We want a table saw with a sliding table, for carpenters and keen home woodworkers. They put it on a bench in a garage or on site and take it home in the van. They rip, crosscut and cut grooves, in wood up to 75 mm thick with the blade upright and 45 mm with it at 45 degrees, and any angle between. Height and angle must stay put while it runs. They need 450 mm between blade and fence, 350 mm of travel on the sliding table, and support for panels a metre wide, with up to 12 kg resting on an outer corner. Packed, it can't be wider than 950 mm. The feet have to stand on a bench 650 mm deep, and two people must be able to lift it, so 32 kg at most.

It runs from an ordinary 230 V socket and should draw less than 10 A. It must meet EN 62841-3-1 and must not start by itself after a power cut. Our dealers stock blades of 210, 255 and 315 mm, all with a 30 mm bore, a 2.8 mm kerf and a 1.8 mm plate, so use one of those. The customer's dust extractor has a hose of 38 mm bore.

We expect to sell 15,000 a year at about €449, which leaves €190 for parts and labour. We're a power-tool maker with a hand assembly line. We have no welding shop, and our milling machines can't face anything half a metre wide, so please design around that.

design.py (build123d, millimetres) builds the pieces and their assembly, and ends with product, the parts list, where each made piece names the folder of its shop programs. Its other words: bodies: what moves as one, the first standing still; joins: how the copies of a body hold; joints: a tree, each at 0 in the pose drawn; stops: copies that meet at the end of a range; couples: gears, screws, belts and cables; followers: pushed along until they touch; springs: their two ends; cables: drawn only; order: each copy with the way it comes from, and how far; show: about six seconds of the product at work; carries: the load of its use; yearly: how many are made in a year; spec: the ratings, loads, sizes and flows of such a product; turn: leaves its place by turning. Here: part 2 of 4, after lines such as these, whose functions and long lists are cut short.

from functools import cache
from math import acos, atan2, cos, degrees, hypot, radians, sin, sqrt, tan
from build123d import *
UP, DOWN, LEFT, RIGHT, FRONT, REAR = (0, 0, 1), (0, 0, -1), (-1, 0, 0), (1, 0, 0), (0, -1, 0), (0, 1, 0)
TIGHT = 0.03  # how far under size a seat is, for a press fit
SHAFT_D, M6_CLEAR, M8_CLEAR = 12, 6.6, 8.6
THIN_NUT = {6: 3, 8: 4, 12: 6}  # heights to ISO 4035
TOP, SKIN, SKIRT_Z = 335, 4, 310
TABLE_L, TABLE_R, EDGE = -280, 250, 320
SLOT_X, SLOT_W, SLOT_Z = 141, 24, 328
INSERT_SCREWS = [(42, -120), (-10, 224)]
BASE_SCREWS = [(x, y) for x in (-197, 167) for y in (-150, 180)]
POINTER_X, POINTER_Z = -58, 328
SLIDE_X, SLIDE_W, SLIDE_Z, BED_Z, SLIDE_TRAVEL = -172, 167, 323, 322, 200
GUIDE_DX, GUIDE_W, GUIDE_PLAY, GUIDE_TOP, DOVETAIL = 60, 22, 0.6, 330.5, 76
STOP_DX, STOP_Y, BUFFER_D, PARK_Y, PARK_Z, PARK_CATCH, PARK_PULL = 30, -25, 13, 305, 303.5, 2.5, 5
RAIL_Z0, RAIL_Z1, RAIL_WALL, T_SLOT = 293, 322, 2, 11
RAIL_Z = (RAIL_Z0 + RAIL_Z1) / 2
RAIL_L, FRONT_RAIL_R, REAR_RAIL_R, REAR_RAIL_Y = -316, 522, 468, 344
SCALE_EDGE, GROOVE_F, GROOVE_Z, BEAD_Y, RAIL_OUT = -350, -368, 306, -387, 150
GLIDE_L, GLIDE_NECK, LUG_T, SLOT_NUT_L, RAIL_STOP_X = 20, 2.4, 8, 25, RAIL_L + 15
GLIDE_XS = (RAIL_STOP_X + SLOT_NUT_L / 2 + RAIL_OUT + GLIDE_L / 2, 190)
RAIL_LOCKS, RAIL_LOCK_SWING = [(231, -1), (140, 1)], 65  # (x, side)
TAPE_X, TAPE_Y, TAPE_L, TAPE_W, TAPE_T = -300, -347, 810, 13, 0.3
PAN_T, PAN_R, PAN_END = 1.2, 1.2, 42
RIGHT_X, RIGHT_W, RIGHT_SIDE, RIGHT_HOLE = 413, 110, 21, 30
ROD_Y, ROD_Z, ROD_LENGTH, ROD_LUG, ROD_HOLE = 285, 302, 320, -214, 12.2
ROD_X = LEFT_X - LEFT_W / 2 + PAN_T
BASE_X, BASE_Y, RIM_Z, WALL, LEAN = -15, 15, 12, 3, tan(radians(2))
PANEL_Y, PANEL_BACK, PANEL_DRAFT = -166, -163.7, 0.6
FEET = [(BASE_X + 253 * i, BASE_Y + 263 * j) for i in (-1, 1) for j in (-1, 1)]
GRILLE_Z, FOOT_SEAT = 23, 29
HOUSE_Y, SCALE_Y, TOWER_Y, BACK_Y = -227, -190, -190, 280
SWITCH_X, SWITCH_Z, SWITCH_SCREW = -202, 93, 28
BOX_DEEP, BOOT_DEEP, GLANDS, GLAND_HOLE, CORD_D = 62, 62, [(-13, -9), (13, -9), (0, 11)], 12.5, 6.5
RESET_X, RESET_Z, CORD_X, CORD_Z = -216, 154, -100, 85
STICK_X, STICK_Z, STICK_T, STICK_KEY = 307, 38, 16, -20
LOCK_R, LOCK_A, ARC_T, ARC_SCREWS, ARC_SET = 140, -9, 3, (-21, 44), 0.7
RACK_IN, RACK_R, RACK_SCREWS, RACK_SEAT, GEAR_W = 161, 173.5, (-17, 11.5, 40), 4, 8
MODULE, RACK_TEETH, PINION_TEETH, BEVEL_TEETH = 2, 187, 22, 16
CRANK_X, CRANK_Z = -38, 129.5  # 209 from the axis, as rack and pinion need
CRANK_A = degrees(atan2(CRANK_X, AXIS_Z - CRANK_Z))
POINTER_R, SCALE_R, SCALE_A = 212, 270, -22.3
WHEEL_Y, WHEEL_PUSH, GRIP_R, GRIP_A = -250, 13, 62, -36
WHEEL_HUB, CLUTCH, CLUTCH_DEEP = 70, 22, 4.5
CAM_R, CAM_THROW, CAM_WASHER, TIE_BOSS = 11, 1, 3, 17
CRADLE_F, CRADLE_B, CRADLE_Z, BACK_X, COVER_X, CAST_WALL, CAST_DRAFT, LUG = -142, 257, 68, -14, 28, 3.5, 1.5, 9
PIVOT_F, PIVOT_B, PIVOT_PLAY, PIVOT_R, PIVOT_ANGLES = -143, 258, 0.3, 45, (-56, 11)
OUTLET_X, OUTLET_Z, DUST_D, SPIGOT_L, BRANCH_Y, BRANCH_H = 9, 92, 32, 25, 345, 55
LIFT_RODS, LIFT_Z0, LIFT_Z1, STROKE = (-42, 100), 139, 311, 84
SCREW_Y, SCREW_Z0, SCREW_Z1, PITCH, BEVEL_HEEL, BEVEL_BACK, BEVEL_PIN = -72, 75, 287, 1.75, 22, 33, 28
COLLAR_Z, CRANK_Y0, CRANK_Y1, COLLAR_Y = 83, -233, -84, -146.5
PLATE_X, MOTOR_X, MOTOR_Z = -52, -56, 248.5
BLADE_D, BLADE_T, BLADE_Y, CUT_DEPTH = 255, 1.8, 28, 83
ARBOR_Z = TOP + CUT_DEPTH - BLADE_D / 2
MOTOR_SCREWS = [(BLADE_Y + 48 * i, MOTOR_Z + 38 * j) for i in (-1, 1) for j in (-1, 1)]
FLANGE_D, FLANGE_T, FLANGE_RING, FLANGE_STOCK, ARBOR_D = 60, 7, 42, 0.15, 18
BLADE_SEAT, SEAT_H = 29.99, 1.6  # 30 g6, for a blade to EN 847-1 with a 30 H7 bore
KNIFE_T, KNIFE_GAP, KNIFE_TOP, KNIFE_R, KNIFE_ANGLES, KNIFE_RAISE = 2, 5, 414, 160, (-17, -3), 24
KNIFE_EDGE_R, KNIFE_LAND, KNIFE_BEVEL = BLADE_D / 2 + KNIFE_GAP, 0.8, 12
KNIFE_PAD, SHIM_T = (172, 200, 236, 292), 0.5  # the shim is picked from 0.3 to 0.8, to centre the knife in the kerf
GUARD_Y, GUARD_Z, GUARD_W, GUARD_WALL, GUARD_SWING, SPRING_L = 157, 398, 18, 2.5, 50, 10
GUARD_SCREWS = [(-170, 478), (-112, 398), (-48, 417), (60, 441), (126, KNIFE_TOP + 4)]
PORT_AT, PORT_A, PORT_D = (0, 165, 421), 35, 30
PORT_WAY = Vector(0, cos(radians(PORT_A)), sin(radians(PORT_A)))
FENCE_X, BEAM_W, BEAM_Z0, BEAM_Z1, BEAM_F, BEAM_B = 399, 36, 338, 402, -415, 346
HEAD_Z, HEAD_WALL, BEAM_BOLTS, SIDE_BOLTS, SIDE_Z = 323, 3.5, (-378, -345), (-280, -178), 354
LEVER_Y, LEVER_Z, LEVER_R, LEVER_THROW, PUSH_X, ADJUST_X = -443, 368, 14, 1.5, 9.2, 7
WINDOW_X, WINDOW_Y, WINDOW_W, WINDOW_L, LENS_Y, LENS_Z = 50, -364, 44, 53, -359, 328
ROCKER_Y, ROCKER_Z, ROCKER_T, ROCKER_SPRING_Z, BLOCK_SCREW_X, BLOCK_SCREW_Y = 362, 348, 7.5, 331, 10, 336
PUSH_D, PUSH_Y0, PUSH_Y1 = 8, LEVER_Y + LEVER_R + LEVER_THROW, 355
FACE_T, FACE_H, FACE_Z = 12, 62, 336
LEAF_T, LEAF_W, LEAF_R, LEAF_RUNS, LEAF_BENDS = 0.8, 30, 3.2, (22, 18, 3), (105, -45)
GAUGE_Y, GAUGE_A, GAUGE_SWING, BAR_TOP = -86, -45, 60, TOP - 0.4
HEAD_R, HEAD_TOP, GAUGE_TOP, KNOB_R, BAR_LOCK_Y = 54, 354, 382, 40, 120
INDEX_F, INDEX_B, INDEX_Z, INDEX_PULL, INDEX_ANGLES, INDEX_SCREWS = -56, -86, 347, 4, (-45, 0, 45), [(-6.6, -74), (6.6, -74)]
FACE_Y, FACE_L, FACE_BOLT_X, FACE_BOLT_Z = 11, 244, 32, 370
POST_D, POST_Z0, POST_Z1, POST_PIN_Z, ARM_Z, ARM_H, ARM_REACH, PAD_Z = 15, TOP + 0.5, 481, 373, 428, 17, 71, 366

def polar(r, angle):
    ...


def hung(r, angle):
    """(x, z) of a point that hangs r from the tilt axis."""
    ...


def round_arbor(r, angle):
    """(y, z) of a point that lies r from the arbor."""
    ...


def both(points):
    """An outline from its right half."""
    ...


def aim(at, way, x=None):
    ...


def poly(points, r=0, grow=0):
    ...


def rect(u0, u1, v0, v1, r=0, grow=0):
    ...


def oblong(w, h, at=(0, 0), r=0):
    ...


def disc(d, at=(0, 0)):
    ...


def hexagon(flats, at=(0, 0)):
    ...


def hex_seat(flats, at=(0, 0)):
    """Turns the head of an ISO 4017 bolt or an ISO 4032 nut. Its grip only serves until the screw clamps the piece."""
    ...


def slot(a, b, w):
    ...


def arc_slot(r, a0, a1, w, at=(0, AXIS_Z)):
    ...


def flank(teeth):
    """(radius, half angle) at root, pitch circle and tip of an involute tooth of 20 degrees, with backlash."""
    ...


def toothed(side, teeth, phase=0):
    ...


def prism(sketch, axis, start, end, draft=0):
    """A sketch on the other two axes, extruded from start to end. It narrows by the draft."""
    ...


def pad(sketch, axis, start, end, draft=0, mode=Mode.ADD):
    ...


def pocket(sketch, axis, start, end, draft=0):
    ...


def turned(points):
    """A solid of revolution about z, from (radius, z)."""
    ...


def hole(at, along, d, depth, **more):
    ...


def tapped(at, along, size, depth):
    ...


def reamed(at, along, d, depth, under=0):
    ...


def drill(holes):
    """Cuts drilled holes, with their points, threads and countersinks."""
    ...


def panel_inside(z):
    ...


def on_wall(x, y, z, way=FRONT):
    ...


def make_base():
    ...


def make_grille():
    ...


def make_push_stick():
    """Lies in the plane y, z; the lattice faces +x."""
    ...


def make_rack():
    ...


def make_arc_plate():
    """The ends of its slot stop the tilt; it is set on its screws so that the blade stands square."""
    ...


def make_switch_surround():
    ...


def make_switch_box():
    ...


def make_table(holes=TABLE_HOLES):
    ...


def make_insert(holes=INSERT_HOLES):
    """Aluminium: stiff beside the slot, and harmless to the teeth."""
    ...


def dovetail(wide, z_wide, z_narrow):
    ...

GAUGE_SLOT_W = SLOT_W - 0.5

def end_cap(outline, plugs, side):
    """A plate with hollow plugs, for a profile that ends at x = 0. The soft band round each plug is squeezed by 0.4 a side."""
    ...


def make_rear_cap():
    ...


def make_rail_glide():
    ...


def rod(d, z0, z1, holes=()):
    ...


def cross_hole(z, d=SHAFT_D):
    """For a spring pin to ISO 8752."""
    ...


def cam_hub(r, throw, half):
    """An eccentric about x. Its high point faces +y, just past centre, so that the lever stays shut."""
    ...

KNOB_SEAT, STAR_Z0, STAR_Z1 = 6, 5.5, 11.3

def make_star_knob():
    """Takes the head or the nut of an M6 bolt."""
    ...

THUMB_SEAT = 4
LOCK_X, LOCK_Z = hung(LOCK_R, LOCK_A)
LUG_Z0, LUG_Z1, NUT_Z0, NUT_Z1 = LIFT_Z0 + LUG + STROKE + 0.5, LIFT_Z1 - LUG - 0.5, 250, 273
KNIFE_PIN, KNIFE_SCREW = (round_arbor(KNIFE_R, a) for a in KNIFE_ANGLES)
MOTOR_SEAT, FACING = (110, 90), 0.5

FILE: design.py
def make_knife_shim():
    with BuildPart() as p:
        pad(rect(*KNIFE_PAD, 5), "x", 0, SHIM_T)
        pocket([disc(6.2, at) for at in (KNIFE_PIN, KNIFE_SCREW)], "x", 0, SHIM_T)
    return p.part


LIFT_ROD_D = SHAFT_D - 0.05


def make_lift_rod():
    return rod(LIFT_ROD_D, LIFT_Z0, LIFT_Z1)

# Both shafts lie along z, which counts from the apex of the bevel gears toward each one's gear.
SCREW_HOLES = [cross_hole(BEVEL_PIN), cross_hole(CRANK_Z - COLLAR_Z)]
SCREW_FROM, SCREW_TO, SCREW_THREAD = CRANK_Z - SCREW_Z1, CRANK_Z - SCREW_Z0, 137
# The crank's pins are driven on the bench; one screw through its gear holds shaft and wheel in the saw
CRANK_PINS = (SCREW_Y - COLLAR_Y, SCREW_Y - WHEEL_Y - CLUTCH)
CRANK_HOLES = [tapped((-SHAFT_D / 2, 0, BEVEL_PIN), RIGHT, 4, SHAFT_D + 2), *(cross_hole(z) for z in CRANK_PINS)]
CRANK_FROM, CRANK_TO = SCREW_Y - CRANK_Y1, SCREW_Y - CRANK_Y0


def make_lead_screw():
    return rod(SHAFT_D, SCREW_FROM, SCREW_TO, SCREW_HOLES)


def make_crank_shaft():
    return rod(SHAFT_D, CRANK_FROM, CRANK_TO, CRANK_HOLES)


BEVEL_HOLES = [hole((0, 0, BEVEL_BACK), DOWN, 12.1, 24), hole((-10, 0, BEVEL_PIN), RIGHT, 4, 22)]


def make_bevel_gear(holes=BEVEL_HOLES):
    """Mitre gear; its apex is the origin. The teeth of the back cone are projected on the plane of its heel."""
    pitch, k = MODULE * BEVEL_TEETH / 2, sqrt(0.5)
    side = [(BEVEL_HEEL * (pitch + k * (r - pitch / k)) / (pitch - k * (r - pitch / k)), a / k) for r, a in flank(BEVEL_TEETH / k)]
    with BuildPart() as p:
        loft([Plane.XY.offset(k * BEVEL_HEEL) * toothed([(k * r, a) for r, a in side], BEVEL_TEETH).face() for k in (0.5, 1)], ruled=True)
        pad(disc(35), "z", BEVEL_HEEL, 10, 2, Mode.INTERSECT)
        pad(disc(36), "z", BEVEL_HEEL, 24, 2)
        pocket(disc(25), "z", 24, 18, 2)
        pad(disc(20), "z", 18, BEVEL_BACK, 1)
        pocket(disc(11.6), "z", BEVEL_BACK, 10, 0.5)
        drill(holes)
    return p.part


def double_d(grow=0):
    with BuildSketch() as s:
        Circle(ARBOR_D / 2 + grow)
        Rectangle(30, 15 + 2 * grow, mode=Mode.INTERSECT)
    return s.sketch


def make_outer_flange(stock=0):
    with BuildPart() as p:
        pad(disc(FLANGE_D), "z", -stock, FLANGE_T + stock)
        pad(oblong(55, FLANGE_D + 1), "z", -1, FLANGE_T + 1, mode=Mode.INTERSECT)  # flats for the spanner that holds the arbor
        pocket(disc(FLANGE_RING), "z", -stock, 1, 10)
        pocket(double_d(0.1), "z", -1, FLANGE_T + 1)
    return p.part


def make_inner_flange(stock=0):
    """Centres the blade: its H7 bore, its seat and both faces are ground."""
    with BuildPart() as p:
        pad(disc(FLANGE_D), "z", -FLANGE_T - stock, stock)
        pocket(disc(FLANGE_RING), "z", stock, -1, 10)
        pad(disc(BLADE_SEAT + 2 * stock), "z", -1, SEAT_H)
        pocket(disc(ARBOR_D - 2 * stock), "z", -FLANGE_T - 1, SEAT_H)
    return p.part


def make_riving_knife(bevelled=True):
    arc = [round_arbor(KNIFE_EDGE_R, a) for a in (-45, 5, 55)]
    tail = [(211, 262), round_arbor(180, -28), round_arbor(172, -45)]
    with BuildPart() as p:
        with BuildSketch(Plane.YZ) as s:
            with BuildLine():
                ThreePointArc(*arc)
                Polyline(arc[2], (114, KNIFE_TOP), (167, KNIFE_TOP), (183, 387), (201, 380), (211, TOP), *tail, arc[0])
            make_face()
            fillet(s.vertices(), 3)
            track = arc_slot(KNIFE_R, 90 + KNIFE_ANGLES[0] - KNIFE_RAISE, 90 + KNIFE_ANGLES[1], 6.2, (BLADE_Y, ARBOR_Z))
            add([track, disc(6.3, (GUARD_Y, GUARD_Z))], mode=Mode.SUBTRACT)
        extrude(amount=KNIFE_T / 2, both=True)
        for side in (-1, 1) if bevelled else ():  # the lead-in that finds the kerf
            near, far = ((KNIFE_EDGE_R + r, side * (KNIFE_LAND / 2 + r * tan(radians(KNIFE_BEVEL)))) for r in (-1, 5))
            add(aim((0, BLADE_Y, ARBOR_Z), RIGHT) * turned([near, far, (near[0], far[1])]), mode=Mode.SUBTRACT)
    return p.part


# ---------------------------------------------------------------- Handwheel: its face is z = 0
WHEEL_HOLES = [hole((0, 0, -WHEEL_HUB), UP, 12.2, 62)]
WEB_Z, CAP_D, CAP_RIB, GRIP_SEAT = -CLUTCH - 2, 89.8, 34, -3.5
BARB_Z = WEB_Z - 3.1


def cap_hooks(d, inner, width):
    return [Rot(0, 0, 120 * k) * (disc(d) & rect(inner, d, -width / 2, width / 2)) for k in range(3)]


def make_handwheel(holes=WHEEL_HOLES):
    web, grip = WEB_Z, polar(GRIP_R, GRIP_A)
    with BuildPart() as p:
        pad(disc(112), "z", 0, -25, 1.5)
        pocket([disc(4, polar(56.3, 7.5 * k)) for k in range(48)], "z", -26, -5, 2)
        pad(slot(polar(50, GRIP_A), grip, 19), "z", 0, -3, 1.5)
        pad(disc(17, grip), "z", -3, -10, 1.5)
        pocket(disc(104), "z", -25, -3, 1)
        pad(disc(97), "z", -3, web - 3, 1)
        pocket(disc(CAP_D + 1.2), "z", 0, web, 1)
        pocket(cap_hooks(CAP_D + 0.2, 41.5, 12), "z", web, web - 3)
        pad(disc(22), "z", web, web + CLUTCH_DEEP, 1)
        pad(disc(21), "z", web - 3, GEAR_W - WHEEL_HUB, 0.5)
        pad(Rot(0, 0, CRANK_A) * hexagon(17), "z", GEAR_W - WHEEL_HUB, -WHEEL_HUB)
        pocket([oblong(24, 4.6), oblong(4.6, 24)], "z", web + CLUTCH_DEEP, web, 1)
        pocket(disc(11.8), "z", -WHEEL_HUB, -10, 0.5)
        pocket(hex_seat(10, grip), "z", -10, GRIP_SEAT)
        pocket(disc(6.2, grip), "z", 0, GRIP_SEAT)
        drill(holes)
    return p.part


def make_wheel_cap():
    with BuildPart() as p:
        pad(disc(CAP_D), "z", WEB_Z, 0, 0.6)
        pocket(disc(CAP_D - 4), "z", WEB_Z, -2.3, 1)
        pad(cap_hooks(CAP_D, 43.1, 10), "z", WEB_Z, BARB_Z)
        pad(cap_hooks(CAP_D + 1.2, 43.1, 10), "z", BARB_Z, BARB_Z - 3, 12)
        pad(arc_slot(CAP_RIB, 60, 130, 2.4, (0, 0)), "z", 0, 0.6, 10)
    return p.part


def make_crank_grip():
    with BuildPart() as p:
        pad(disc(22), "z", 0, 30, 1)
        fillet(p.edges().group_by(Axis.Z)[-1], 1.5)
        pocket([disc(4, polar(11.6, 36 * k)) for k in range(10)], "z", 31, 5, 1)
        pocket(disc(14.6), "z", 30, 9, 1)
        pocket(disc(17), "z", 0, 6, 1)
        pad(disc(13), "z", 6, 0, 1)
        pocket(disc(8.4), "z", 9, 0, 0.5)
    return p.part


def make_pinion():
    with BuildPart() as p:
        pad(toothed(flank(PINION_TEETH), PINION_TEETH, 90), "z", 0, GEAR_W)
        pocket(hexagon(17.2), "z", 0, GEAR_W)
    return p.part


LOCK_SPACER = dict(d=16, wall=3.5, length=4)
# Six disc springs, 7.5 free, press with 870 N, and still drag enough to carry the motor when the lever is open
DISCS, DISC_T, DISC_STACK = 6, 0.9, 6.15


def tube(d, wall, length):
    with BuildPart() as p:
        pad(disc(d), "z", 0, length)
        pocket(disc(d - 2 * wall), "z", 0, length)
    return p.part


def make_lock_spacer():
    return tube(**LOCK_SPACER)


NEEDLE_D, NEEDLE_LEG, NEEDLE_ARM, NEEDLE_BEND, NEEDLE_THREAD = 4, 60, SCALE_R - POINTER_R + 3, 6, 16


def make_bevel_needle():
    with BuildPart() as p:
        with BuildLine():
            FilletPolyline((0, 0, 0), (0, 0, NEEDLE_LEG), (0, -NEEDLE_ARM, NEEDLE_LEG), radius=NEEDLE_BEND)
        with BuildSketch():
            Circle(NEEDLE_D / 2)
        sweep()
    return p.part


# ---------------------------------------------------------------- Guard
GUARD_RIM = [(183, 415), (118, 436), (67, 453), (7, 447), (-35, 436), (-65, 418), (-108, 412), (-172, 498), (-194, 494), (-100, 367)]


def guard_room(side):
    open_below = [*GUARD_RIM, (-88, 351), (-88, 330), (200, 330), (200, 409.5)]
    return prism(poly(open_below, 2, -GUARD_WALL), "x", 0, side * (GUARD_W - GUARD_WALL), 1)


def port(d, start, end):
    return aim(PORT_AT, PORT_WAY) * prism(disc(d), "z", start, end)


def port_bore():
    return port(PORT_D - 2 * GUARD_WALL, -25, 37)


def make_guard(side=1):
    """One clear half, with the ramp that lifts the guard on to the wood. The rearmost boss rests on the knife."""
    face, inside, pivot = side * GUARD_W, side * (GUARD_W - GUARD_WALL), (GUARD_Y, GUARD_Z)
    with BuildPart() as p:
        pad(poly([*GUARD_RIM, (-8, 347), (101, 355), (115, 364), (172, 384)], 4), "x", 0, face, 1)
        fillet(p.faces().sort_by(Axis.X)[-1 if side > 0 else 0].edges(), 1.5)
        add(port(PORT_D, -20, 36))
        split(bisect_by=Plane.YZ, keep=Keep.TOP if side > 0 else Keep.BOTTOM)
        add([guard_room(side), port_bore()], mode=Mode.SUBTRACT)
        pad([slot((-20, 355 + dz), (105, 368 + dz), 1.6) for dz in (0, 5)], "x", face, face + side * 0.6, 10)
        pad([slot((y, z), (y + 30, z + 3), 1.6) for y, z in ((92, 408), (92, 414))], "x", face, face + side * 0.6, 10)
        pad([disc(8.5, at) for at in GUARD_SCREWS], "x", inside, 0, 0.9)
        pad(slot(GUARD_SCREWS[-1], (GUARD_SCREWS[-1][0], 431), 2.4), "x", inside, 0, 0.9)  # props the stop against the roof
        pad(disc(14, pivot), "x", inside, side * (KNIFE_T / 2 + 0.2), 1)
        if side > 0:
            pocket([disc(3.4, at) for at in GUARD_SCREWS], "x", face, 0, 0.5)
        else:
            pocket([disc(2.5, at) for at in GUARD_SCREWS], "x", 0, inside, 0.5)
            pad(disc(16, pivot), "x", face, face - 3)
            pocket(hexagon(10.2, pivot), "x", face, face - 3)
        pocket(disc(6.5, pivot), "x", face, 0, 0.5)
    return p.part


def make_left_guard():
    return make_guard(-1)


# ---------------------------------------------------------------- Fence
BEAM_HOLES = [
    *(hole((0, y, BEAM_Z1), DOWN, M6_CLEAR, 66) for y in BEAM_BOLTS),
    *(hole((BEAM_W / 2, y, SIDE_Z), LEFT, M6_CLEAR, 38) for y in SIDE_BOLTS),
    *(hole((k * BLOCK_SCREW_X, BLOCK_SCREW_Y, BEAM_Z0), UP, 4.5, 4) for k in (-1, 1)),
]


def beam_section():
    with BuildSketch() as s:
        add(rect(-BEAM_W / 2, BEAM_W / 2, BEAM_Z0, BEAM_Z1, 1))
        add([oblong(3, 3, (k * (BEAM_W / 2 - 2), BEAM_Z1), 0.8) for k in (-1, 1)])
        add(rect(-BEAM_W / 2, BEAM_W / 2, BEAM_Z0, BEAM_Z1, 0.5, -RAIL_WALL), mode=Mode.SUBTRACT)
        # Two ribs keep the push rod from buckling
        add([rect(5.5, BEAM_W / 2 - 1, LEVER_Z + 4.4 * k, LEVER_Z + 6.2 * k, 0.5) for k in (-1, 1)])
    return s.sketch


def make_fence_beam():
    with BuildPart() as p:
        pad(beam_section(), "y", BEAM_F, BEAM_B)
        drill(BEAM_HOLES)
    return p.part


# Tubes inside the beam take the bolts' pull; they are 0.3 short, to go in
BEAM_SPACER = dict(d=10, wall=1.5, length=BEAM_Z1 - BEAM_Z0 - 2 * RAIL_WALL - 0.3)
SIDE_SPACER = dict(d=12, wall=2.5, length=BEAM_W - 2 * RAIL_WALL - 0.3)


def make_beam_spacer():
    return tube(**BEAM_SPACER)


def make_side_spacer():
    return tube(**SIDE_SPACER)


FENCE_HEAD_HOLES = [reamed((-20, LEVER_Y, LEVER_Z), RIGHT, 6, 41, TIGHT)]
CHEEK, POCKET_Y = 14.8, -465


def lever_room():
    return [prism(rect(-CHEEK, CHEEK, BEAM_Z0, BEAM_Z1 - 3.5), "y", POCKET_Y, BEAM_F - 4.2, 0.5),
            prism(rect(-CHEEK, CHEEK, HEAD_Z - 1, BEAM_Z0 + 2), "y", POCKET_Y, LEVER_Y + LEVER_THROW, 0.5),
            prism(disc(8.4, (PUSH_X, LEVER_Z)), "y", BEAM_F - 5, BEAM_F, 0.5)]

def make_fence_head(holes=FENCE_HEAD_HOLES):
    plan = [(78, -332), (85, -342), (85, -380), (76, -412), (40, -443), (22, -447)]
    room = both([(76, -335.5), (81.5, -343), (81.5, -379.5), (73, -410), (38.5, -439.5), (19, -443), (19, -438)])
    deck, windows = BEAM_Z0 - HEAD_WALL, [(k * WINDOW_X, WINDOW_Y) for k in (-1, 1)]
    with BuildPart() as p:
        pad(poly(both(plan), 6), "z", HEAD_Z, BEAM_Z0, 1)
        chamfer(p.edges().group_by(Axis.Z)[-1], 2.5)
        pad(rect(-19, 19, -461, BEAM_F - 0.01), "z", HEAD_Z, BEAM_Z1, 0.5)
        pocket(poly([(-465, 354), (-438, BEAM_Z1 + 2), (-465, BEAM_Z1 + 2)]), "x", -20, 20)
        pad(poly(both([(85, -354), *plan[2:]]), 6), "z", HEAD_Z, HEAD_Z - 5, 1)
        pocket(poly(room, 2), "z", HEAD_Z - 5, deck, 1)
        pocket(rect(-21, 21, -470, -430), "z", HEAD_Z - 8, HEAD_Z, 1)
        pad([rect(x - 2, x + 2, GROOVE_F + 0.2, SCALE_EDGE + 0.15) for x in (-74, -26, 26, 74)], "z", deck, GROOVE_Z, 0.55)  # run in the rail's groove
        pad([rect(15.5 * k, 18.5 * k, -440, -334.5) for k in (-1, 1)], "z", deck, HEAD_Z, 1)  # carry the cam's thrust
        pad([oblong(WINDOW_W + 8, 2.5, (x, y + WINDOW_L / 2 + 1.5), 1) for x, y in windows], "z", BEAM_Z0, BEAM_Z0 + 2.5, 5)
        pad([slot((28 * k, -402), (54 * k, -402), 2) for k in (-1, 1)], "z", BEAM_Z0, BEAM_Z0 + 0.8, 10)
        pad([oblong(WINDOW_W + 5, WINDOW_L + 5, at, 3) for at in windows], "z", deck, LENS_Z - 2.5, 1)
        pad([disc(7, (x, LENS_Y)) for x, y in windows], "z", LENS_Z - 2.5, LENS_Z - 9, 1)
        pocket([oblong(WINDOW_W, WINDOW_L, at, 2) for at in windows], "z", BEAM_Z0, LENS_Z, 1)
        pocket([rect(x - 18, x + 18, SCALE_EDGE, SCALE_EDGE + 12, 1) for x, y in windows], "z", LENS_Z, LENS_Z - 2.5, 1)
        pocket([disc(2.5, (x, LENS_Y)) for x, y in windows], "z", LENS_Z, LENS_Z - 9, 0.5)
        pocket([disc(M6_CLEAR, (0, y)) for y in BEAM_BOLTS], "z", BEAM_Z0, deck, 1)
        add(lever_room(), mode=Mode.SUBTRACT)
        drill(holes)
    return p.part


def make_scale_lens():
    """Its well carries the hairline just over the scale."""
    floor = RAIL_Z1 + 1 - LENS_Z
    with BuildPart() as p:
        pad(rect(2 - WINDOW_W / 2, WINDOW_W / 2 - 2, -7, 21, 2), "z", 0, 2)
        pad(rect(-15, 15, 9.3, 20.7, 2), "z", 0, floor, 2)
        pocket(rect(-13.4, 13.4, 10.9, 19.1, 0.6), "z", 2, floor + 1.6, 2)
        pocket(slot((-1.5, 0), (1.5, 0), 3.1), "z", 0, 2)
        pocket(rect(-0.15, 0.15, 11.5, 19), "z", floor, floor + 0.2)  # hairline
    return p.part


LEAF_MID, LEAF_Z = LEAF_R + LEAF_T / 2, BEAM_Z0 - HEAD_WALL
LEAF_Y = GROOVE_F + LEAF_R + LEAF_T - LEAF_RUNS[0] - 2 * polar(LEAF_MID, LEAF_BENDS[0])[1] - polar(LEAF_RUNS[1], LEAF_BENDS[0])[0]


def make_fence_spring():
    """Bears on the front of the rail's groove with 60 N, so that the head lies square against the rail before the rear end grips."""
    with BuildPart() as p:
        with BuildSketch(Plane.YZ):
            with BuildLine():
                edge = PolarLine((LEAF_Y, LEAF_Z - LEAF_T / 2), LEAF_RUNS[0], 0)
                for run, bend in zip(LEAF_RUNS[1:], LEAF_BENDS):
                    edge = JernArc(edge @ 1, edge % 1, LEAF_MID, -bend)
                    edge = Line(edge @ 1, edge @ 1 + (edge % 1) * run)
            trace(line_width=LEAF_T)
        extrude(amount=LEAF_W / 2, both=True)
        pocket(disc(M6_CLEAR, (0, BEAM_BOLTS[0])), "z", LEAF_Z, LEAF_Z - LEAF_T)
    return p.part


def cheek_cores(side):
    """The pin's hole in one cheek of the fence lever, and the hollow round it."""
    face = side * CHEEK
    hollow = prism(disc(21, (LEVER_THROW, 0)) + rect(-8.5, -1, -12, -1, 1), "x", face, side * 7.5, 1) - prism(disc(12), "x", side * 7.5, face, 1)
    return [hollow, prism(disc(6.35), "x", face, side * 3.5, 0.5)]


def make_fence_lever():
    half, face = CHEEK - 1.4, LEVER_THROW - LEVER_R + 0.3
    outline = both([(half, 0), (half, -49), (18.5, -49), (18.5, -94)])
    with BuildPart() as p:
        pad(poly(outline, 2), "y", LEVER_THROW, face, 1.2)
        add(cam_hub(LEVER_R, LEVER_THROW, half + 0.4))
        pocket(poly(both([(half - 3, -15), (half - 3, -52), (15.5, -52), (15.5, -91)]), 1), "y", LEVER_THROW, face + 3.5, 1)
        for start in (face - 1, 2 * LEVER_THROW - face + 1):
            pocket(rect(-4, 4, -14.5, 20), "y", start, LEVER_THROW, 1)
        pad([slot((-11, z), (11, z), 4.5) for z in (-68, -76, -84)], "y", face, face - 1.2, 20)
        add(cheek_cores(-1) + cheek_cores(1), mode=Mode.SUBTRACT)
    return p.part


def make_push_rod():
    return rod(PUSH_D, 0, PUSH_Y1 - PUSH_Y0)


BLOCK_HOLES = [reamed((-18, ROCKER_Y, ROCKER_Z), RIGHT, 5, 37, TIGHT),
               *(hole((k * BLOCK_SCREW_X, BLOCK_SCREW_Y, BEAM_Z0 + RAIL_WALL), UP, 3.4, 10) for k in (-1, 1))]


def make_fence_block(holes=BLOCK_HOLES):
    """Shuts the beam's rear end, stands on the rear rail and carries the rocker."""
    back = BEAM_B + 3
    with BuildPart() as p:
        pad(poly(both([(7, RAIL_Z1), (7, BEAM_Z0), (BEAM_W / 2, BEAM_Z0), (BEAM_W / 2, BEAM_Z1)]), 1), "y", BEAM_B, back)
        pad(rect(-15.7, 15.7, BEAM_Z0 + RAIL_WALL, BEAM_Z1 - RAIL_WALL - 0.5, 1), "y", BEAM_B, BEAM_B - 18, 1)
        room = rect(-12.8, 12.8, BEAM_Z0 + 7.5, BEAM_Z1 - 5.5, 1) + rect(0, BEAM_W / 2, LEVER_Z - 7, LEVER_Z + 7)
        pocket(room, "y", BEAM_B - 18, BEAM_B, 1)
        pad(rect(-4, 4, RAIL_Z1, RAIL_Z1 + 4), "y", BEAM_B, BEAM_B - 10, 1)
        pad([rect(13.3 * k, 17.3 * k, ROCKER_Z - 8, ROCKER_Z + 8) for k in (-1, 1)], "y", back, ROCKER_Y + 7, 1)
        pad(disc(6, (0, ROCKER_SPRING_Z)), "y", back, back + 3, 3)
        pocket(disc(8.8, (PUSH_X, LEVER_Z)), "y", BEAM_B, back, 2)
        drill(holes)
    return p.part


ROCKER_HOLES = [hole((-14, ROCKER_Y, ROCKER_Z), RIGHT, 5.1, 29), tapped((ADJUST_X, ROCKER_Y - 3, LEVER_Z), REAR, 6, ROCKER_T + 3)]


def make_rocker(holes=ROCKER_HOLES):
    front = ROCKER_Y - 3
    with BuildPart() as p:
        pad(rect(-13, 13, 304, BEAM_Z1 + 5, 2), "y", front, front + ROCKER_T, 2)
        pad(rect(-12, 12, ROCKER_Z - 5, ROCKER_Z + 5), "y", front, front - 1.5, 10)
        pad(rect(-12, 12, 305, 311), "y", front, REAR_RAIL_Y, 2)
        pad(disc(6, (0, ROCKER_SPRING_Z)), "y", front, front - 3, 3)
        drill(holes)
    return p.part


def face_cells(bolt_z):
    return [(RAIL_WALL, FACE_T - RAIL_WALL, z0, z1) for z0, z1 in
            ((FACE_Z + RAIL_WALL, bolt_z - 7.2), (bolt_z + 7.2, FACE_Z + FACE_H - RAIL_WALL), (bolt_z - 5.2, bolt_z + 5.2))]


def face_section(bolt_z):
    """A flat profile with a slot in its back for the heads of M6 bolts."""
    with BuildSketch() as s:
        add(rect(0, FACE_T, FACE_Z, FACE_Z + FACE_H, 0.8))
        add([rect(*cell, 0.5) for cell in face_cells(bolt_z)] + [oblong(6, 6.5, (0, bolt_z))], mode=Mode.SUBTRACT)
    return s.sketch


LOW_FENCE_L, LOW_FENCE_W = 500, 26


def side_section():
    """An L with two slots for the bolts' heads. Laid flat on the second, it is 12 high and passes under the guard."""
    leg, back, top, second = LOW_FENCE_W - FACE_T, SIDE_Z + 7.2, FACE_Z + FACE_H, LOW_FENCE_W - (SIDE_Z - FACE_Z)
    cells = [(RAIL_WALL, leg, SIDE_Z - 5.2, SIDE_Z + 5.2), (second - 5.2, second + 5.2, FACE_Z + RAIL_WALL, SIDE_Z - 7.2),
             (leg + RAIL_WALL, LOW_FENCE_W - RAIL_WALL, FACE_Z + RAIL_WALL, top - RAIL_WALL)]
    with BuildSketch() as s:
        add(poly([(0, FACE_Z), (LOW_FENCE_W, FACE_Z), (LOW_FENCE_W, top), (leg, top), (leg, back), (0, back)], 0.8))
        add([*(rect(*cell, 0.5) for cell in cells), oblong(6, 6.5, (0, SIDE_Z)), oblong(6.5, 6, (second, FACE_Z))], mode=Mode.SUBTRACT)
    return s.sketch


def make_side_fence():
    with BuildPart() as p:
        pad(side_section(), "x", 0, LOW_FENCE_L)
    return p.part


# ---------------------------------------------------------------- Mitre gauge
BAR_Y0, BAR_Y1 = -102, 160
BAR_LIFT = 0.6  # off the slot's floor, when it is drawn up into the dovetail
# The pivot screw stands 0.7 off its countersink, so that the bar can drop free of the dovetail
BAR_HOLES = [hole((0, 0, SLOT_Z + BAR_LIFT), UP, 6.1, 9, countersink=14.4), *(tapped((0, y, BAR_TOP), DOWN, 6, 10) for y in (-KNOB_R, BAR_LOCK_Y)),
             *(tapped((*at, BAR_TOP), DOWN, 4, 9) for at in INDEX_SCREWS)]


def bar_section():
    return dovetail(GAUGE_SLOT_W - 2 * BAR_LIFT / tan(radians(DOVETAIL)), SLOT_Z + BAR_LIFT, BAR_TOP)


def make_gauge_bar():
    with BuildPart() as p:
        pad(bar_section(), "y", BAR_Y0, BAR_Y1)
        drill(BAR_HOLES)
    return p.part


GAUGE_HEAD_HOLES = [hole((k * FACE_BOLT_X, FACE_Y, FACE_BOLT_Z), FRONT, M6_CLEAR, 7) for k in (-1, 1)]
GAUGE_HEAD_HOLES += [hole((-11, 0, POST_PIN_Z), RIGHT, 4, 23), reamed((0, 0, GAUGE_TOP), DOWN, POST_D, GAUGE_TOP - TOP + 2)]
GAUGE_HEAD_HOLES += [hole((*polar(HEAD_R, a - 90), INDEX_Z), (*polar(1, a + 90), 0), 3.1, 5) for a in INDEX_ANGLES]  # for the index pin


def half_round(r, front):
    with BuildSketch() as s:
        Circle(r)
        add(rect(-r, r, -r, front), mode=Mode.INTERSECT)
    return s.sketch


def make_gauge_head(holes=GAUGE_HEAD_HOLES):
    shy = degrees(0.3 / KNOB_R)
    with BuildPart() as p:
        pad(half_round(HEAD_R, FACE_Y), "z", TOP, HEAD_TOP, 0.5)
        pad(rect(-50, 50, FACE_Y - 4.6, FACE_Y), "z", TOP, GAUGE_TOP, 0.5)
        pocket(half_round(HEAD_R - 3.5, FACE_Y - 4), "z", TOP, HEAD_TOP - 3.5, 1)
        pad(disc(21), "z", HEAD_TOP, GAUGE_TOP, 0.5)
        pad(disc(21), "z", HEAD_TOP - 3.5, TOP, 1)
        pad(arc_slot(KNOB_R, -GAUGE_SWING, GAUGE_SWING, 13.5, (0, 0)), "z", HEAD_TOP - 3.5, TOP, 0.5)
        pocket(arc_slot(KNOB_R, shy - GAUGE_SWING, GAUGE_SWING - shy, M6_CLEAR, (0, 0)), "z", HEAD_TOP, HEAD_TOP - 3)
        pocket(arc_slot(KNOB_R, shy - GAUGE_SWING, GAUGE_SWING - shy, 7, (0, 0)), "z", TOP, HEAD_TOP - 3, 0.6)
        pocket(disc(POST_D - 0.6), "z", GAUGE_TOP, TOP, 0.5)
        ticks = [Rot(0, 0, a) * rect(-0.2, 0.2, 1 - HEAD_R, 3.5 + 1.5 * (a % 5 == 0) + 2 * (a % 15 == 0) - HEAD_R)
                 for a in range(-GAUGE_SWING, GAUGE_SWING + 1)]
        pocket(ticks, "z", HEAD_TOP, HEAD_TOP - 0.2)
        drill(holes)
    return p.part


INDEX_Z0 = TOP + 0.4
INDEX_HOLES = [tapped((0, INDEX_B, INDEX_Z), REAR, 6, INDEX_F - INDEX_B + 4)]


def index_core():
    return prism(disc(4.8, (0, INDEX_Z)), "y", INDEX_B, INDEX_F - 2, 0.5)


def make_gauge_index(holes=INDEX_HOLES):
    """Carries the scale's mark, and the pin that stops the head square and at 45 degrees."""
    outline = both([(6, INDEX_F + 1), (11.5, -64), (11.5, INDEX_B)])
    keel = rect(-9.6, 9.6, -64, INDEX_B + 1)
    with BuildPart() as p:
        pad(poly(outline, 1), "z", INDEX_Z0, HEAD_TOP, 1)
        pocket(poly(outline, 1, -3.5), "z", INDEX_Z0, HEAD_TOP - 3, 1)
        pad(rect(-5, 5, INDEX_F - 1, INDEX_B + 2), "z", HEAD_TOP - 3, INDEX_Z - 5.2, 1)
        pad([disc(8.5, at) for at in INDEX_SCREWS], "z", HEAD_TOP - 3, INDEX_Z0, 0.5)
        pad([disc(8, at) & keel for at in INDEX_SCREWS], "z", INDEX_Z0, BAR_TOP)
        pocket([disc(4.6, at) for at in INDEX_SCREWS], "z", HEAD_TOP, BAR_TOP, 0.5)
        pocket(rect(-0.2, 0.2, INDEX_F, -64), "z", HEAD_TOP, HEAD_TOP - 0.2)
        add(index_core(), mode=Mode.SUBTRACT)
        drill(holes)
    return p.part


GAUGE_KNOB_SEAT = 28


def make_gauge_knob():
    with BuildPart() as p:
        pad(disc(27), "z", GAUGE_KNOB_SEAT, 56, 1)
        chamfer(p.edges().group_by(Axis.Z)[-1], 2)
        pocket([disc(5, polar(14.6, 36 * k)) for k in range(10)], "z", 57, GAUGE_KNOB_SEAT, 1)
        pad(disc(15), "z", GAUGE_KNOB_SEAT, 0, 1)
        pocket(disc(19), "z", 56, GAUGE_KNOB_SEAT + 4, 1)
        pocket(hex_seat(10), "z", GAUGE_KNOB_SEAT + 4, GAUGE_KNOB_SEAT)
        pocket(disc(6.8), "z", 0, GAUGE_KNOB_SEAT, 0.5)
    return p.part


def make_gauge_face():
    with BuildPart() as p:
        pad(face_section(FACE_BOLT_Z), "x", -FACE_L / 2, FACE_L / 2)
    return p.part


def make_face_cap():
    return end_cap([(0, FACE_Z), (FACE_T, FACE_Z), (FACE_T, FACE_Z + FACE_H), (0, FACE_Z + FACE_H)], face_cells(FACE_BOLT_Z)[:2], 1)


POST_HOLES = [tapped((0, 0, POST_Z0), UP, 6, 12), cross_hole(POST_PIN_Z, POST_D)]


def make_post():
    return rod(POST_D, POST_Z0, POST_Z1, POST_HOLES)


ARM_HOLES = [hole((0, 0, ARM_H), DOWN, POST_D + 0.5, ARM_H + 2), tapped((0, ARM_REACH, ARM_H), DOWN, 8, ARM_H + 3),
             tapped((17, 0, ARM_H / 2), LEFT, 6, 13)]


def make_clamp_arm(holes=ARM_HOLES):
    with BuildPart() as p:
        pad([disc(25), disc(15, (0, ARM_REACH)), poly(both([(11, 0), (6.5, ARM_REACH)])), rect(0, 17, -5, 5, 1.5)], "z", 0, ARM_H, 1.2)
        pocket(poly(both([(5, 13), (2.2, ARM_REACH - 9)]), 1.5), "z", 0, ARM_H - 4.5, 3)
        pocket([disc(POST_D - 0.2), disc(6.4, (0, ARM_REACH))], "z", 0, ARM_H, 2)
        drill(holes)
    return p.part


HANDLE_STEM, HANDLE_SEAT = 14, 16


def make_clamp_handle():
    with BuildPart() as p:
        pad(poly(both([(6, 10.5), (25, 3), (25, -3), (6, -10.5)]), 2), "z", HANDLE_STEM, 27, 3)
        pad(disc(15), "z", HANDLE_STEM, THIN_NUT[8], 2)
        pocket([poly([(10 * k, 5), (20 * k, 1.2), (20 * k, -1.2), (10 * k, -5)]) for k in (-1, 1)], "z", HANDLE_STEM, 24, 2)
        pocket(hexagon(13.6), "z", 27, HANDLE_SEAT + 5, 1)
        pocket(hex_seat(13), "z", HANDLE_SEAT + 5, HANDLE_SEAT)
        pocket(disc(8.5), "z", 0, HANDLE_SEAT, 0.5)
    return p.part


# ---------------------------------------------------------------- Bought parts
def spring(d, wire, length):
    return turned([(d / 2 - wire, 0), (d / 2, 0), (d / 2, length), (d / 2 - wire, length)])


WASHER_T = 2.5  # ISO 7089 M12
WHEEL_SPRING = dict(d=16, wire=1.2, length=COLLAR_Y - 2 - WHEEL_Y - WHEEL_HUB - 2 * WASHER_T)
SHORT_SPRING = dict(d=10, wire=1, length=SPRING_L)


def make_wheel_spring():
    return spring(**WHEEL_SPRING)


def make_short_spring():
    return spring(**SHORT_SPRING)


def round_screw(d, length, head, high, socket=0):
    """A pan, button or cap screw; without a hexagon socket it has a cross recess."""
    with BuildPart() as p:
        add(turned([(0, -length), (d / 2, -length), (d / 2, 0), (head / 2, 0), (head / 2, high), (0, high)]))
        fillet(p.edges().group_by(Axis.Z)[-1], 0.4 if high == d else high / 2)
        pocket(hexagon(socket) if socket else [oblong(d, d / 5), oblong(d / 5, d)], "z", high, high / 2)
    return p.part


def pan_screw(d, length):
    return round_screw(d, length, *{2.9: (5.5, 2.4), 4: (8, 3.1), 4.2: (8, 3.5), 5: (9.5, 3.7)}[d])


def sunk_screw(d, length):
    with BuildPart() as p:
        add(turned([(0, -length), (d / 2, -length), (d / 2, -0.62 * d), (1.12 * d, 0), (0, 0)]))
        pocket(hexagon({4: 2.5, 5: 3, 6: 4}[d]), "z", 0, -0.4 * d)
    return p.part


def set_screw(d, length):
    with BuildPart() as p:
        pad(disc(d), "z", 0, -length)
        pocket(hexagon(d / 2), "z", 0, -2.5)
    return p.part


def bolt(d, length):
    flats, high = {6: (10, 4), 8: (13, 5.3)}[d]
    with BuildPart() as p:
        pad(hexagon(flats), "z", 0, high)
        pad(disc(d), "z", 0, -length)
    return p.part


def nut(d, high=None, collar=0):
    """With a collar it has a nylon insert."""
    flats, full = {4: (7, 3.2), 5: (8, 4.7), 6: (10, 5.2), 8: (13, 6.8), 12: (18, 10.8), 14: (21, 12.8)}[d]
    high = high or full
    with BuildPart() as p:
        pad(hexagon(flats), "z", 0, high)
        pad(disc(0.9 * flats), "z", 0, high + collar)
        pocket(disc(d), "z", 0, high + collar)
    return p.part


def thin_nut(d):
    return nut(d, THIN_NUT[d])


def flanged(fastener, d, flange):
    with BuildPart() as p:
        add([fastener, ring(d, flange, 0, 1.1)])
    return p.part


def ring(bore, d, z0, z1):
    return turned([(bore / 2, z0), (d / 2, z0), (d / 2, z1), (bore / 2, z1)])


def barrel_nut():
    with BuildPart() as p:
        pad(disc(12), "x", -10, 10)
        pocket(disc(8), "y", -6, 6)
    return p.part


def slot_nut():
    with BuildPart() as p:
        pad(oblong(SLOT_NUT_L, 20, r=1), "z", 0, 5)
        pocket(disc(6), "z", 0, 5)
    return p.part


def slot_bolt():
    with BuildPart() as p:
        pad(oblong(SLOT_NUT_L, 20, r=1), "z", 0, 5.7)
        pad(disc(8), "z", 0, -35)
    return p.part


def buffer():
    return turned([(2.1, 0), (BUFFER_D / 2, 0), (BUFFER_D / 2, 7), (3.8, 7), (3.8, 2), (2.1, 2)])


def plunger():
    with BuildPart() as p:
        pad(disc(10), "z", 0, -17)
        pad(hexagon(12), "z", 0, 5)
        pocket(disc(5.1), "z", -17, 5)
    return p.part


def plunger_pin():
    tip = PARK_Z - SLIDE_Z - PARK_CATCH
    return turned([(0, tip), (2.5, tip), (2.5, 5), (7, 5), (7, 19), (10.5, 22), (10.5, 27), (0, 29)])


def index_plunger():
    with BuildPart() as p:
        pad(disc(6), "z", 0, INDEX_B - INDEX_F)
        pad(hexagon(8), "z", 0, 3)
        pocket(disc(3.1), "z", INDEX_B - INDEX_F, 3)
    return p.part


def index_pin():
    tip = INDEX_B + HEAD_R - 3
    return turned([(0, tip), (1.5, tip), (1.5, 3), (4, 3), (4, 7), (6, 8), (6, 13), (0, 14)])


BALL_Z, BALL_D, STUD_FROM, STUD_TO = 9, 10, 17, 109


def swivel_pad():
    with BuildPart() as p:
        pad([oblong(56, 2.6), oblong(2.6, 56)], "z", 3, 14)
        add(turned([(0, 3), (27, 3), (7, 11.5), (0, 11.5)]), mode=Mode.INTERSECT)
        add(turned([(0, 0), (31, 0), (30.8, 6), (28.4, 6), (28.2, 3.5), (15, 3.5), (7, 12), (0, 12)]))
        with Locations((0, 0, BALL_Z)):
            Sphere(BALL_D / 2 + 0.1, mode=Mode.SUBTRACT)
    return p.part


def ball_stud():
    with BuildPart() as p:
        add(turned([(0, BALL_Z), (2.5, BALL_Z), (2.5, STUD_FROM - 1.5), (4, STUD_FROM), (4, STUD_TO), (0, STUD_TO)]))
        with Locations((0, 0, BALL_Z)):
            Sphere(BALL_D / 2)
    return p.part


def disc_springs():
    rise = DISC_STACK / DISCS
    with BuildPart() as p:
        add(ring(8.2, 16, 0, DISC_STACK))
        add([turned([(7, k * rise), (9, k * rise + DISC_T - rise), (9, k * rise - DISC_T + rise)]) for k in range(2, DISCS, 2)], mode=Mode.SUBTRACT)
    return p.part


def scale_tape():
    """A tick to each millimetre; every fifth and tenth is longer."""
    with BuildPart() as p:
        pad(rect(-3, TAPE_L + 3, 0, TAPE_W), "z", 0, TAPE_T)
        ticks = [Solid.make_box(0.2, 4 + 3 * (x % 5 == 0) + 3 * (x % 10 == 0), 1, Plane((x - 0.1, 0, TAPE_T - 0.1))) for x in range(TAPE_L + 1)]
        add(ticks, mode=Mode.SUBTRACT)
    return p.part

CUFF_L, CUFF_ON = 34, 14


def cuff():
    """Is stretched over a 30 spigot; the hose's first ribs are part of it."""
    ribs = [(r, z + dz) for z in range(CUFF_L - 9, CUFF_L, 3) for r, dz in ((18.5, 0), (17.5, 1), (18.5, 2))]
    return turned([(14.2, 0), (18.5, 0), *ribs, (17.5, CUFF_L), (14.2, CUFF_L)])


def shoulder_screw():
    with BuildPart() as p:
        add(turned([(0, -11), (3, -11), (3, 0), (4, 0), (4, 10), (6.5, 10), (6.5, 15.5), (0, 15.5)]))
        pocket(hexagon(4), "z", 15.5, 12)
    return p.part


def gland():
    with BuildPart() as p:
        add(turned([(3.5, -8), (6, -8), (6, 7), (8.4, 7), (8.4, 16), (6, 22), (3.5, 22)]))
        pad(hexagon(15), "z", 0, 3.5)
        pocket(disc(7), "z", -8, 22)
    return p.part


def foot():
    return turned([(0, 0), (22, 0), (24, 2), (23, 5), (14, 7), (13, GRILLE_Z), (3, GRILLE_Z), (3, 9), (0, 9)])


def switch():
    with BuildPart() as p:
        pad(oblong(22, 40), "z", 2.5, -32)
        pad(poly(both([(11, -6), (11.7, -0.1)])), "y", -6, 6)
        pad(oblong(28, 45, r=2), "z", 2.5, 20)
        pad([oblong(2, 20, (12 * k, -11)) for k in (-1, 1)], "z", 20, 26)
        pocket([oblong(19.2, 18.2, (0, 10 * k)) for k in (-1, 1)], "z", 20, 10)
        pad([oblong(6.3, 0.8, (6 * i, 12 * j)) for i in (-1, 1) for j in (-1, 1)], "z", -32, -40)
    return p.part


def button(high):
    with BuildPart() as p:
        pad(oblong(19, 18, r=1.5), "z", 14, high)
        fillet(p.edges().group_by(Axis.Z)[-1], 1)
    return p.part


def breaker():
    with BuildPart() as p:
        pad(oblong(28, 14, r=1), "z", -WALL, -34)
        add(turned([(0, -WALL), (5.5, -WALL), (5.5, 6), (3.2, 6), (3.2, 11), (0, 11)]))
        pad([oblong(0.8, 6.3, (8 * k, 0)) for k in (-1, 1)], "z", -34, -42)
    return p.part


def boot():
    with BuildPart() as p:
        pad(oblong(32, 18, r=3), "z", -14, -BOOT_DEEP)
        pocket(oblong(26.4, 13, r=0.8), "z", -14, 2 - BOOT_DEEP)
        pocket(disc(CORD_D), "z", -14, -BOOT_DEEP)
    return p.part


def plug():
    with BuildPart() as p:
        add(turned([(0, 0), (5, 0), (7, 22), (18, 32), (18, 55), (0, 55)]))
        pad([disc(4.8, (9.5 * k, 0)) for k in (-1, 1)], "z", 55, 74)
    return p.part


def motor():
    arbor, axis = (BLADE_Y, ARBOR_Z), (BLADE_Y, MOTOR_Z)
    with BuildPart() as p:
        pad([disc(104, axis), slot(axis, arbor, 54)], "x", MOTOR_X, -80)
        pad(oblong(*MOTOR_SEAT, axis, 7), "x", MOTOR_X, MOTOR_X - 6)
        pad(disc(48, arbor), "x", MOTOR_X, -9)
        add(aim((-80, *axis), LEFT) * turned([(0, 0), (48, 0), (46, 105), (34, 125), (0, 125)]))
        pad(oblong(26, 104, (-172, BLADE_Y), 6), "z", MOTOR_Z - 13, MOTOR_Z + 13)
        pocket([oblong(3, 40, (BLADE_Y + 7 * k, MOTOR_Z)) for k in range(-3, 4)], "x", -205, -201)
        pocket([disc(M6_CLEAR, at) for at in MOTOR_SCREWS], "x", MOTOR_X, MOTOR_X - 6)
        pocket(disc(22.1, arbor), "x", -9, -60)
    return p.part


def arbor():
    seat = -BLADE_T / 2 - FLANGE_T
    with BuildPart() as p:
        pad(disc(22), "z", -59.9, seat)
        pad(disc(ARBOR_D - 0.01), "z", seat, BLADE_T / 2)
        pad(double_d(-0.005), "z", BLADE_T / 2, 6)
        pad(disc(14), "z", 6, 22)
    return p.part


def blade():
    r = BLADE_D / 2
    tooth = [(r - 1.5, -1.4), (r - 7, -2.2), (r - 8, -0.8), (r - 14, 1), (r - 13.5, 4), (r - 5, 8)]
    tip = [polar(*at) for at in ((r, 0), (r - 8, -0.8), (r - 7.7, -2.4), (r - 1, -1.5))]
    with BuildPart() as p:
        pad(poly([polar(radius, 15 * k + a) for k in range(24) for radius, a in tooth]), "z", -BLADE_T / 2, BLADE_T / 2)
        pad([Rot(0, 0, 15 * k) * poly(tip) for k in range(0, 24, 2)], "z", -1.4, 1.4, 8)
        pad([Rot(0, 0, 15 * k) * poly(tip) for k in range(1, 24, 2)], "z", 1.4, -1.4, 8)
        pocket(disc(30), "z", -1, 1)
    return p.part


# ---------------------------------------------------------------- Places
SWITCH = on_wall(SWITCH_X, HOUSE_Y, SWITCH_Z)
BOX = SWITCH * Pos(0, 0, -WALL)
RESET = on_wall(RESET_X, TOWER_Y, RESET_Z)
CORD = on_wall(CORD_X, BACK_Y, CORD_Z, REAR)
PLUG = aim((CORD_X - 60, 470, 18), LEFT)
POINTER = aim((POINTER_X, -EDGE + (POINTER_Z - SKIRT_Z) * tan(radians(1)), POINTER_Z), (0, -1, tan(radians(1))))
APEX = (CRANK_X, SCREW_Y, CRANK_Z)
CRANK = aim(APEX, FRONT)
SCREW = aim(APEX, DOWN) * Rot(0, 0, 180 / BEVEL_TEETH)
WHEEL = aim((CRANK_X, WHEEL_Y, CRANK_Z), FRONT)
SPRING_SEAT = aim((CRANK_X, COLLAR_Y - 2, CRANK_Z), FRONT)
THRUST_SEATS = [Pos(CRANK_X, SCREW_Y, COLLAR_Z + 2), aim((CRANK_X, CRADLE_F, CRANK_Z), FRONT), WHEEL * Pos(0, 0, -WHEEL_HUB - WASHER_T), SPRING_SEAT]
GRIP = WHEEL * Pos(polar(GRIP_R, GRIP_A))
ARBOR = aim((0, BLADE_Y, ARBOR_Z), RIGHT)
BEVEL_CAM = aim((LOCK_X, PANEL_Y - ARC_T - CAM_WASHER - CAM_R - CAM_THROW, LOCK_Z), RIGHT, DOWN)
PADDLES = [aim((x, k * (EDGE - LUG_T - 1.7), RAIL_Z), (0, -k, 0), (-k, 0, 0)) for x, k in RAIL_LOCKS]
BRACKETS = [Pos(0, PIVOT_F - PIVOT_PLAY, 0), Pos(0, PIVOT_B + PIVOT_PLAY, 0) * Rot(0, 0, 180)]
CUFFS = [aim(Vector(PORT_AT) + PORT_WAY * (36 - CUFF_ON), PORT_WAY, RIGHT), Pos(OUTLET_X, BRANCH_Y, OUTLET_Z + BRANCH_H - CUFF_ON)]
RAIL_STOP = aim((RAIL_STOP_X, -EDGE - RAIL_WALL, RAIL_Z), FRONT)
SLIDE_STOP = aim((SLIDE_X + STOP_DX, STOP_Y, SLIDE_Z), DOWN)
PARK = aim((SLIDE_X, PARK_Y, PARK_Z), DOWN)
# Each pair of nuts is locked on the lead screw where the carriage is to stop
STOP_NUTS = [Pos(CRANK_X, SCREW_Y, z + k * THIN_NUT[12]) for z in (NUT_Z0 - STROKE - 2 * THIN_NUT[12] + 0.1, NUT_Z1 - 0.1) for k in (0, 1)]
GLAND_SEATS = [*(BOX * aim((*at, -BOX_DEEP), DOWN) for at in GLANDS), CORD]
FENCE = Pos(FENCE_X, 0, 0)
BAR = Pos(SLIDE_X, GAUGE_Y, 0)
GAUGE = BAR * Rot(0, 0, GAUGE_A)
GAUGE_KNOB = BAR * Pos(0, -KNOB_R, HEAD_TOP + 1.6)
INDEX = BAR * aim((0, INDEX_B, INDEX_Z), FRONT)
HANDLE = GAUGE * Pos(0, ARM_REACH, PAD_Z + STUD_TO - 7.5 - HANDLE_SEAT)
PAD = GAUGE * Pos(0, ARM_REACH, PAD_Z)
GLIDES = [aim((x, k * EDGE, RAIL_Z), (0, k, 0)) for k in (-1, 1) for x in GLIDE_XS]
PAN_BOLTS = [aim((RIGHT_X + i * RIGHT_HOLE, k * (EDGE - PAN_T), RAIL_Z), (0, -k, 0)) for k in (-1, 1) for i in (-1, 1)]
RODS = [aim((ROD_X, k * ROD_Y, ROD_Z), RIGHT) for k in (-1, 1)]
PANEL_SCREWS = [(*hung(RACK_R, a), RACK_SEAT) for a in RACK_SCREWS] + [(*hung(LOCK_R, a), ARC_T) for a in ARC_SCREWS]
# Where the hexagon sits in each star knob: three hold a bolt's head, three a nut
LEFT_KNOB = aim((ROD_LUG, -ROD_Y, ROD_Z - 6 - 30), DOWN)
ARM_KNOB = GAUGE * aim((POST_D / 2 + 20, 0, ARM_Z + ARM_H / 2), RIGHT)
KNIFE_KNOB = aim((KNIFE_T / 2 + 1.6 + THIN_NUT[6] + KNOB_SEAT, *KNIFE_SCREW), RIGHT)
GUARD_KNOB = aim((GUARD_W + SPRING_L + KNOB_SEAT, GUARD_Y, GUARD_Z), RIGHT)
KNOB_NUTS = [GAUGE * aim((k * FACE_BOLT_X, FACE_Y - 4.45 - KNOB_SEAT, FACE_BOLT_Z), FRONT) for k in (-1, 1)]
THUMB_NUTS = [FENCE * aim((BEAM_W / 2 + THUMB_SEAT, y, SIDE_Z), RIGHT) for y in SIDE_BOLTS]
ACROSS = aim((-10, 0, 0), RIGHT)

if __name__ == "__main__":
    washer, washer12, cross_pin = ring(6.4, 12, 0, 1.6), ring(13, 24, 0, WASHER_T), ring(2.4, 4, 0, 20)
    glide, knob, cap, face_cap = make_rail_glide(), make_star_knob(), make_rear_cap(), make_face_cap()
    bevel_gear, short_spring, lens = make_bevel_gear(), make_short_spring(), make_scale_lens()
    assembly = Compound(children=[
        Location() * make_base(),  # Base-1
        Location() * make_grille(),  # Grille-1
        *[Pos(x, y, 0) * foot() for x, y in FEET],  # Foot
        *[Pos(x, y, FOOT_SEAT) * round_screw(6, 16, 10.5, 3.3, 4) for x, y in FEET],  # Foot screw
        *[Pos(x, y, SKIRT_Z) * ring(6, 8, -10, 0) for x, y in BASE_SCREWS],  # Base insert
        Pos(STICK_X, 0, 0) * make_push_stick(),  # Push stick-1
        Pos(0, PANEL_Y, 0) * make_rack(),  # Rack-1
        Pos(0, PANEL_Y, 0) * make_arc_plate(),  # Arc plate-1
        *[aim((x, PANEL_Y - t, z), FRONT) * pan_screw(5, 16) for x, z, t in PANEL_SCREWS],  # Panel screw
        *[aim((x, panel_inside(z + 4), z), REAR) * flanged(nut(5, collar=2.4), 5, 11.8) for x, z, t in PANEL_SCREWS],  # Panel nut
        SWITCH * make_switch_surround(),  # Switch surround-1
        SWITCH * switch(),  # Switch-1
        SWITCH * Pos(0, 10, 0) * button(31),  # Stop button-1
        SWITCH * Pos(0, -10, 0) * button(25),  # Start button-1
        BOX * make_switch_box(),  # Switch box-1
        *[SWITCH * Pos(0, k * SWITCH_SCREW, 2.5) * pan_screw(4.2, 19) for k in (-1, 1)],  # Switch screw
        *[at * gland() for at in GLAND_SEATS],  # Gland
        *[at * Pos(0, 0, -WALL - 5) * nut(12, 5) for at in GLAND_SEATS],  # Gland nut
        RESET * breaker(),  # Overload breaker-1
        RESET * ring(11, 20, 0, 4),  # Breaker nut-1
        RESET * boot(),  # Breaker boot-1
        PLUG * plug(),  # Plug-1
        Location() * make_table(),  # Table-1
        *[Pos(x, y, TOP) * sunk_screw(6, 35) for x, y in BASE_SCREWS if x > 0],  # Table screw
        *[Pos(x, y, BED_Z) * sunk_screw(6, 20) for x, y in BASE_SCREWS if x < 0],  # Bed screw
        Location() * make_insert(),  # Insert-1
        *[Pos(x, y, TOP) * sunk_screw(4, 10) for x, y in INSERT_SCREWS],  # Insert screw
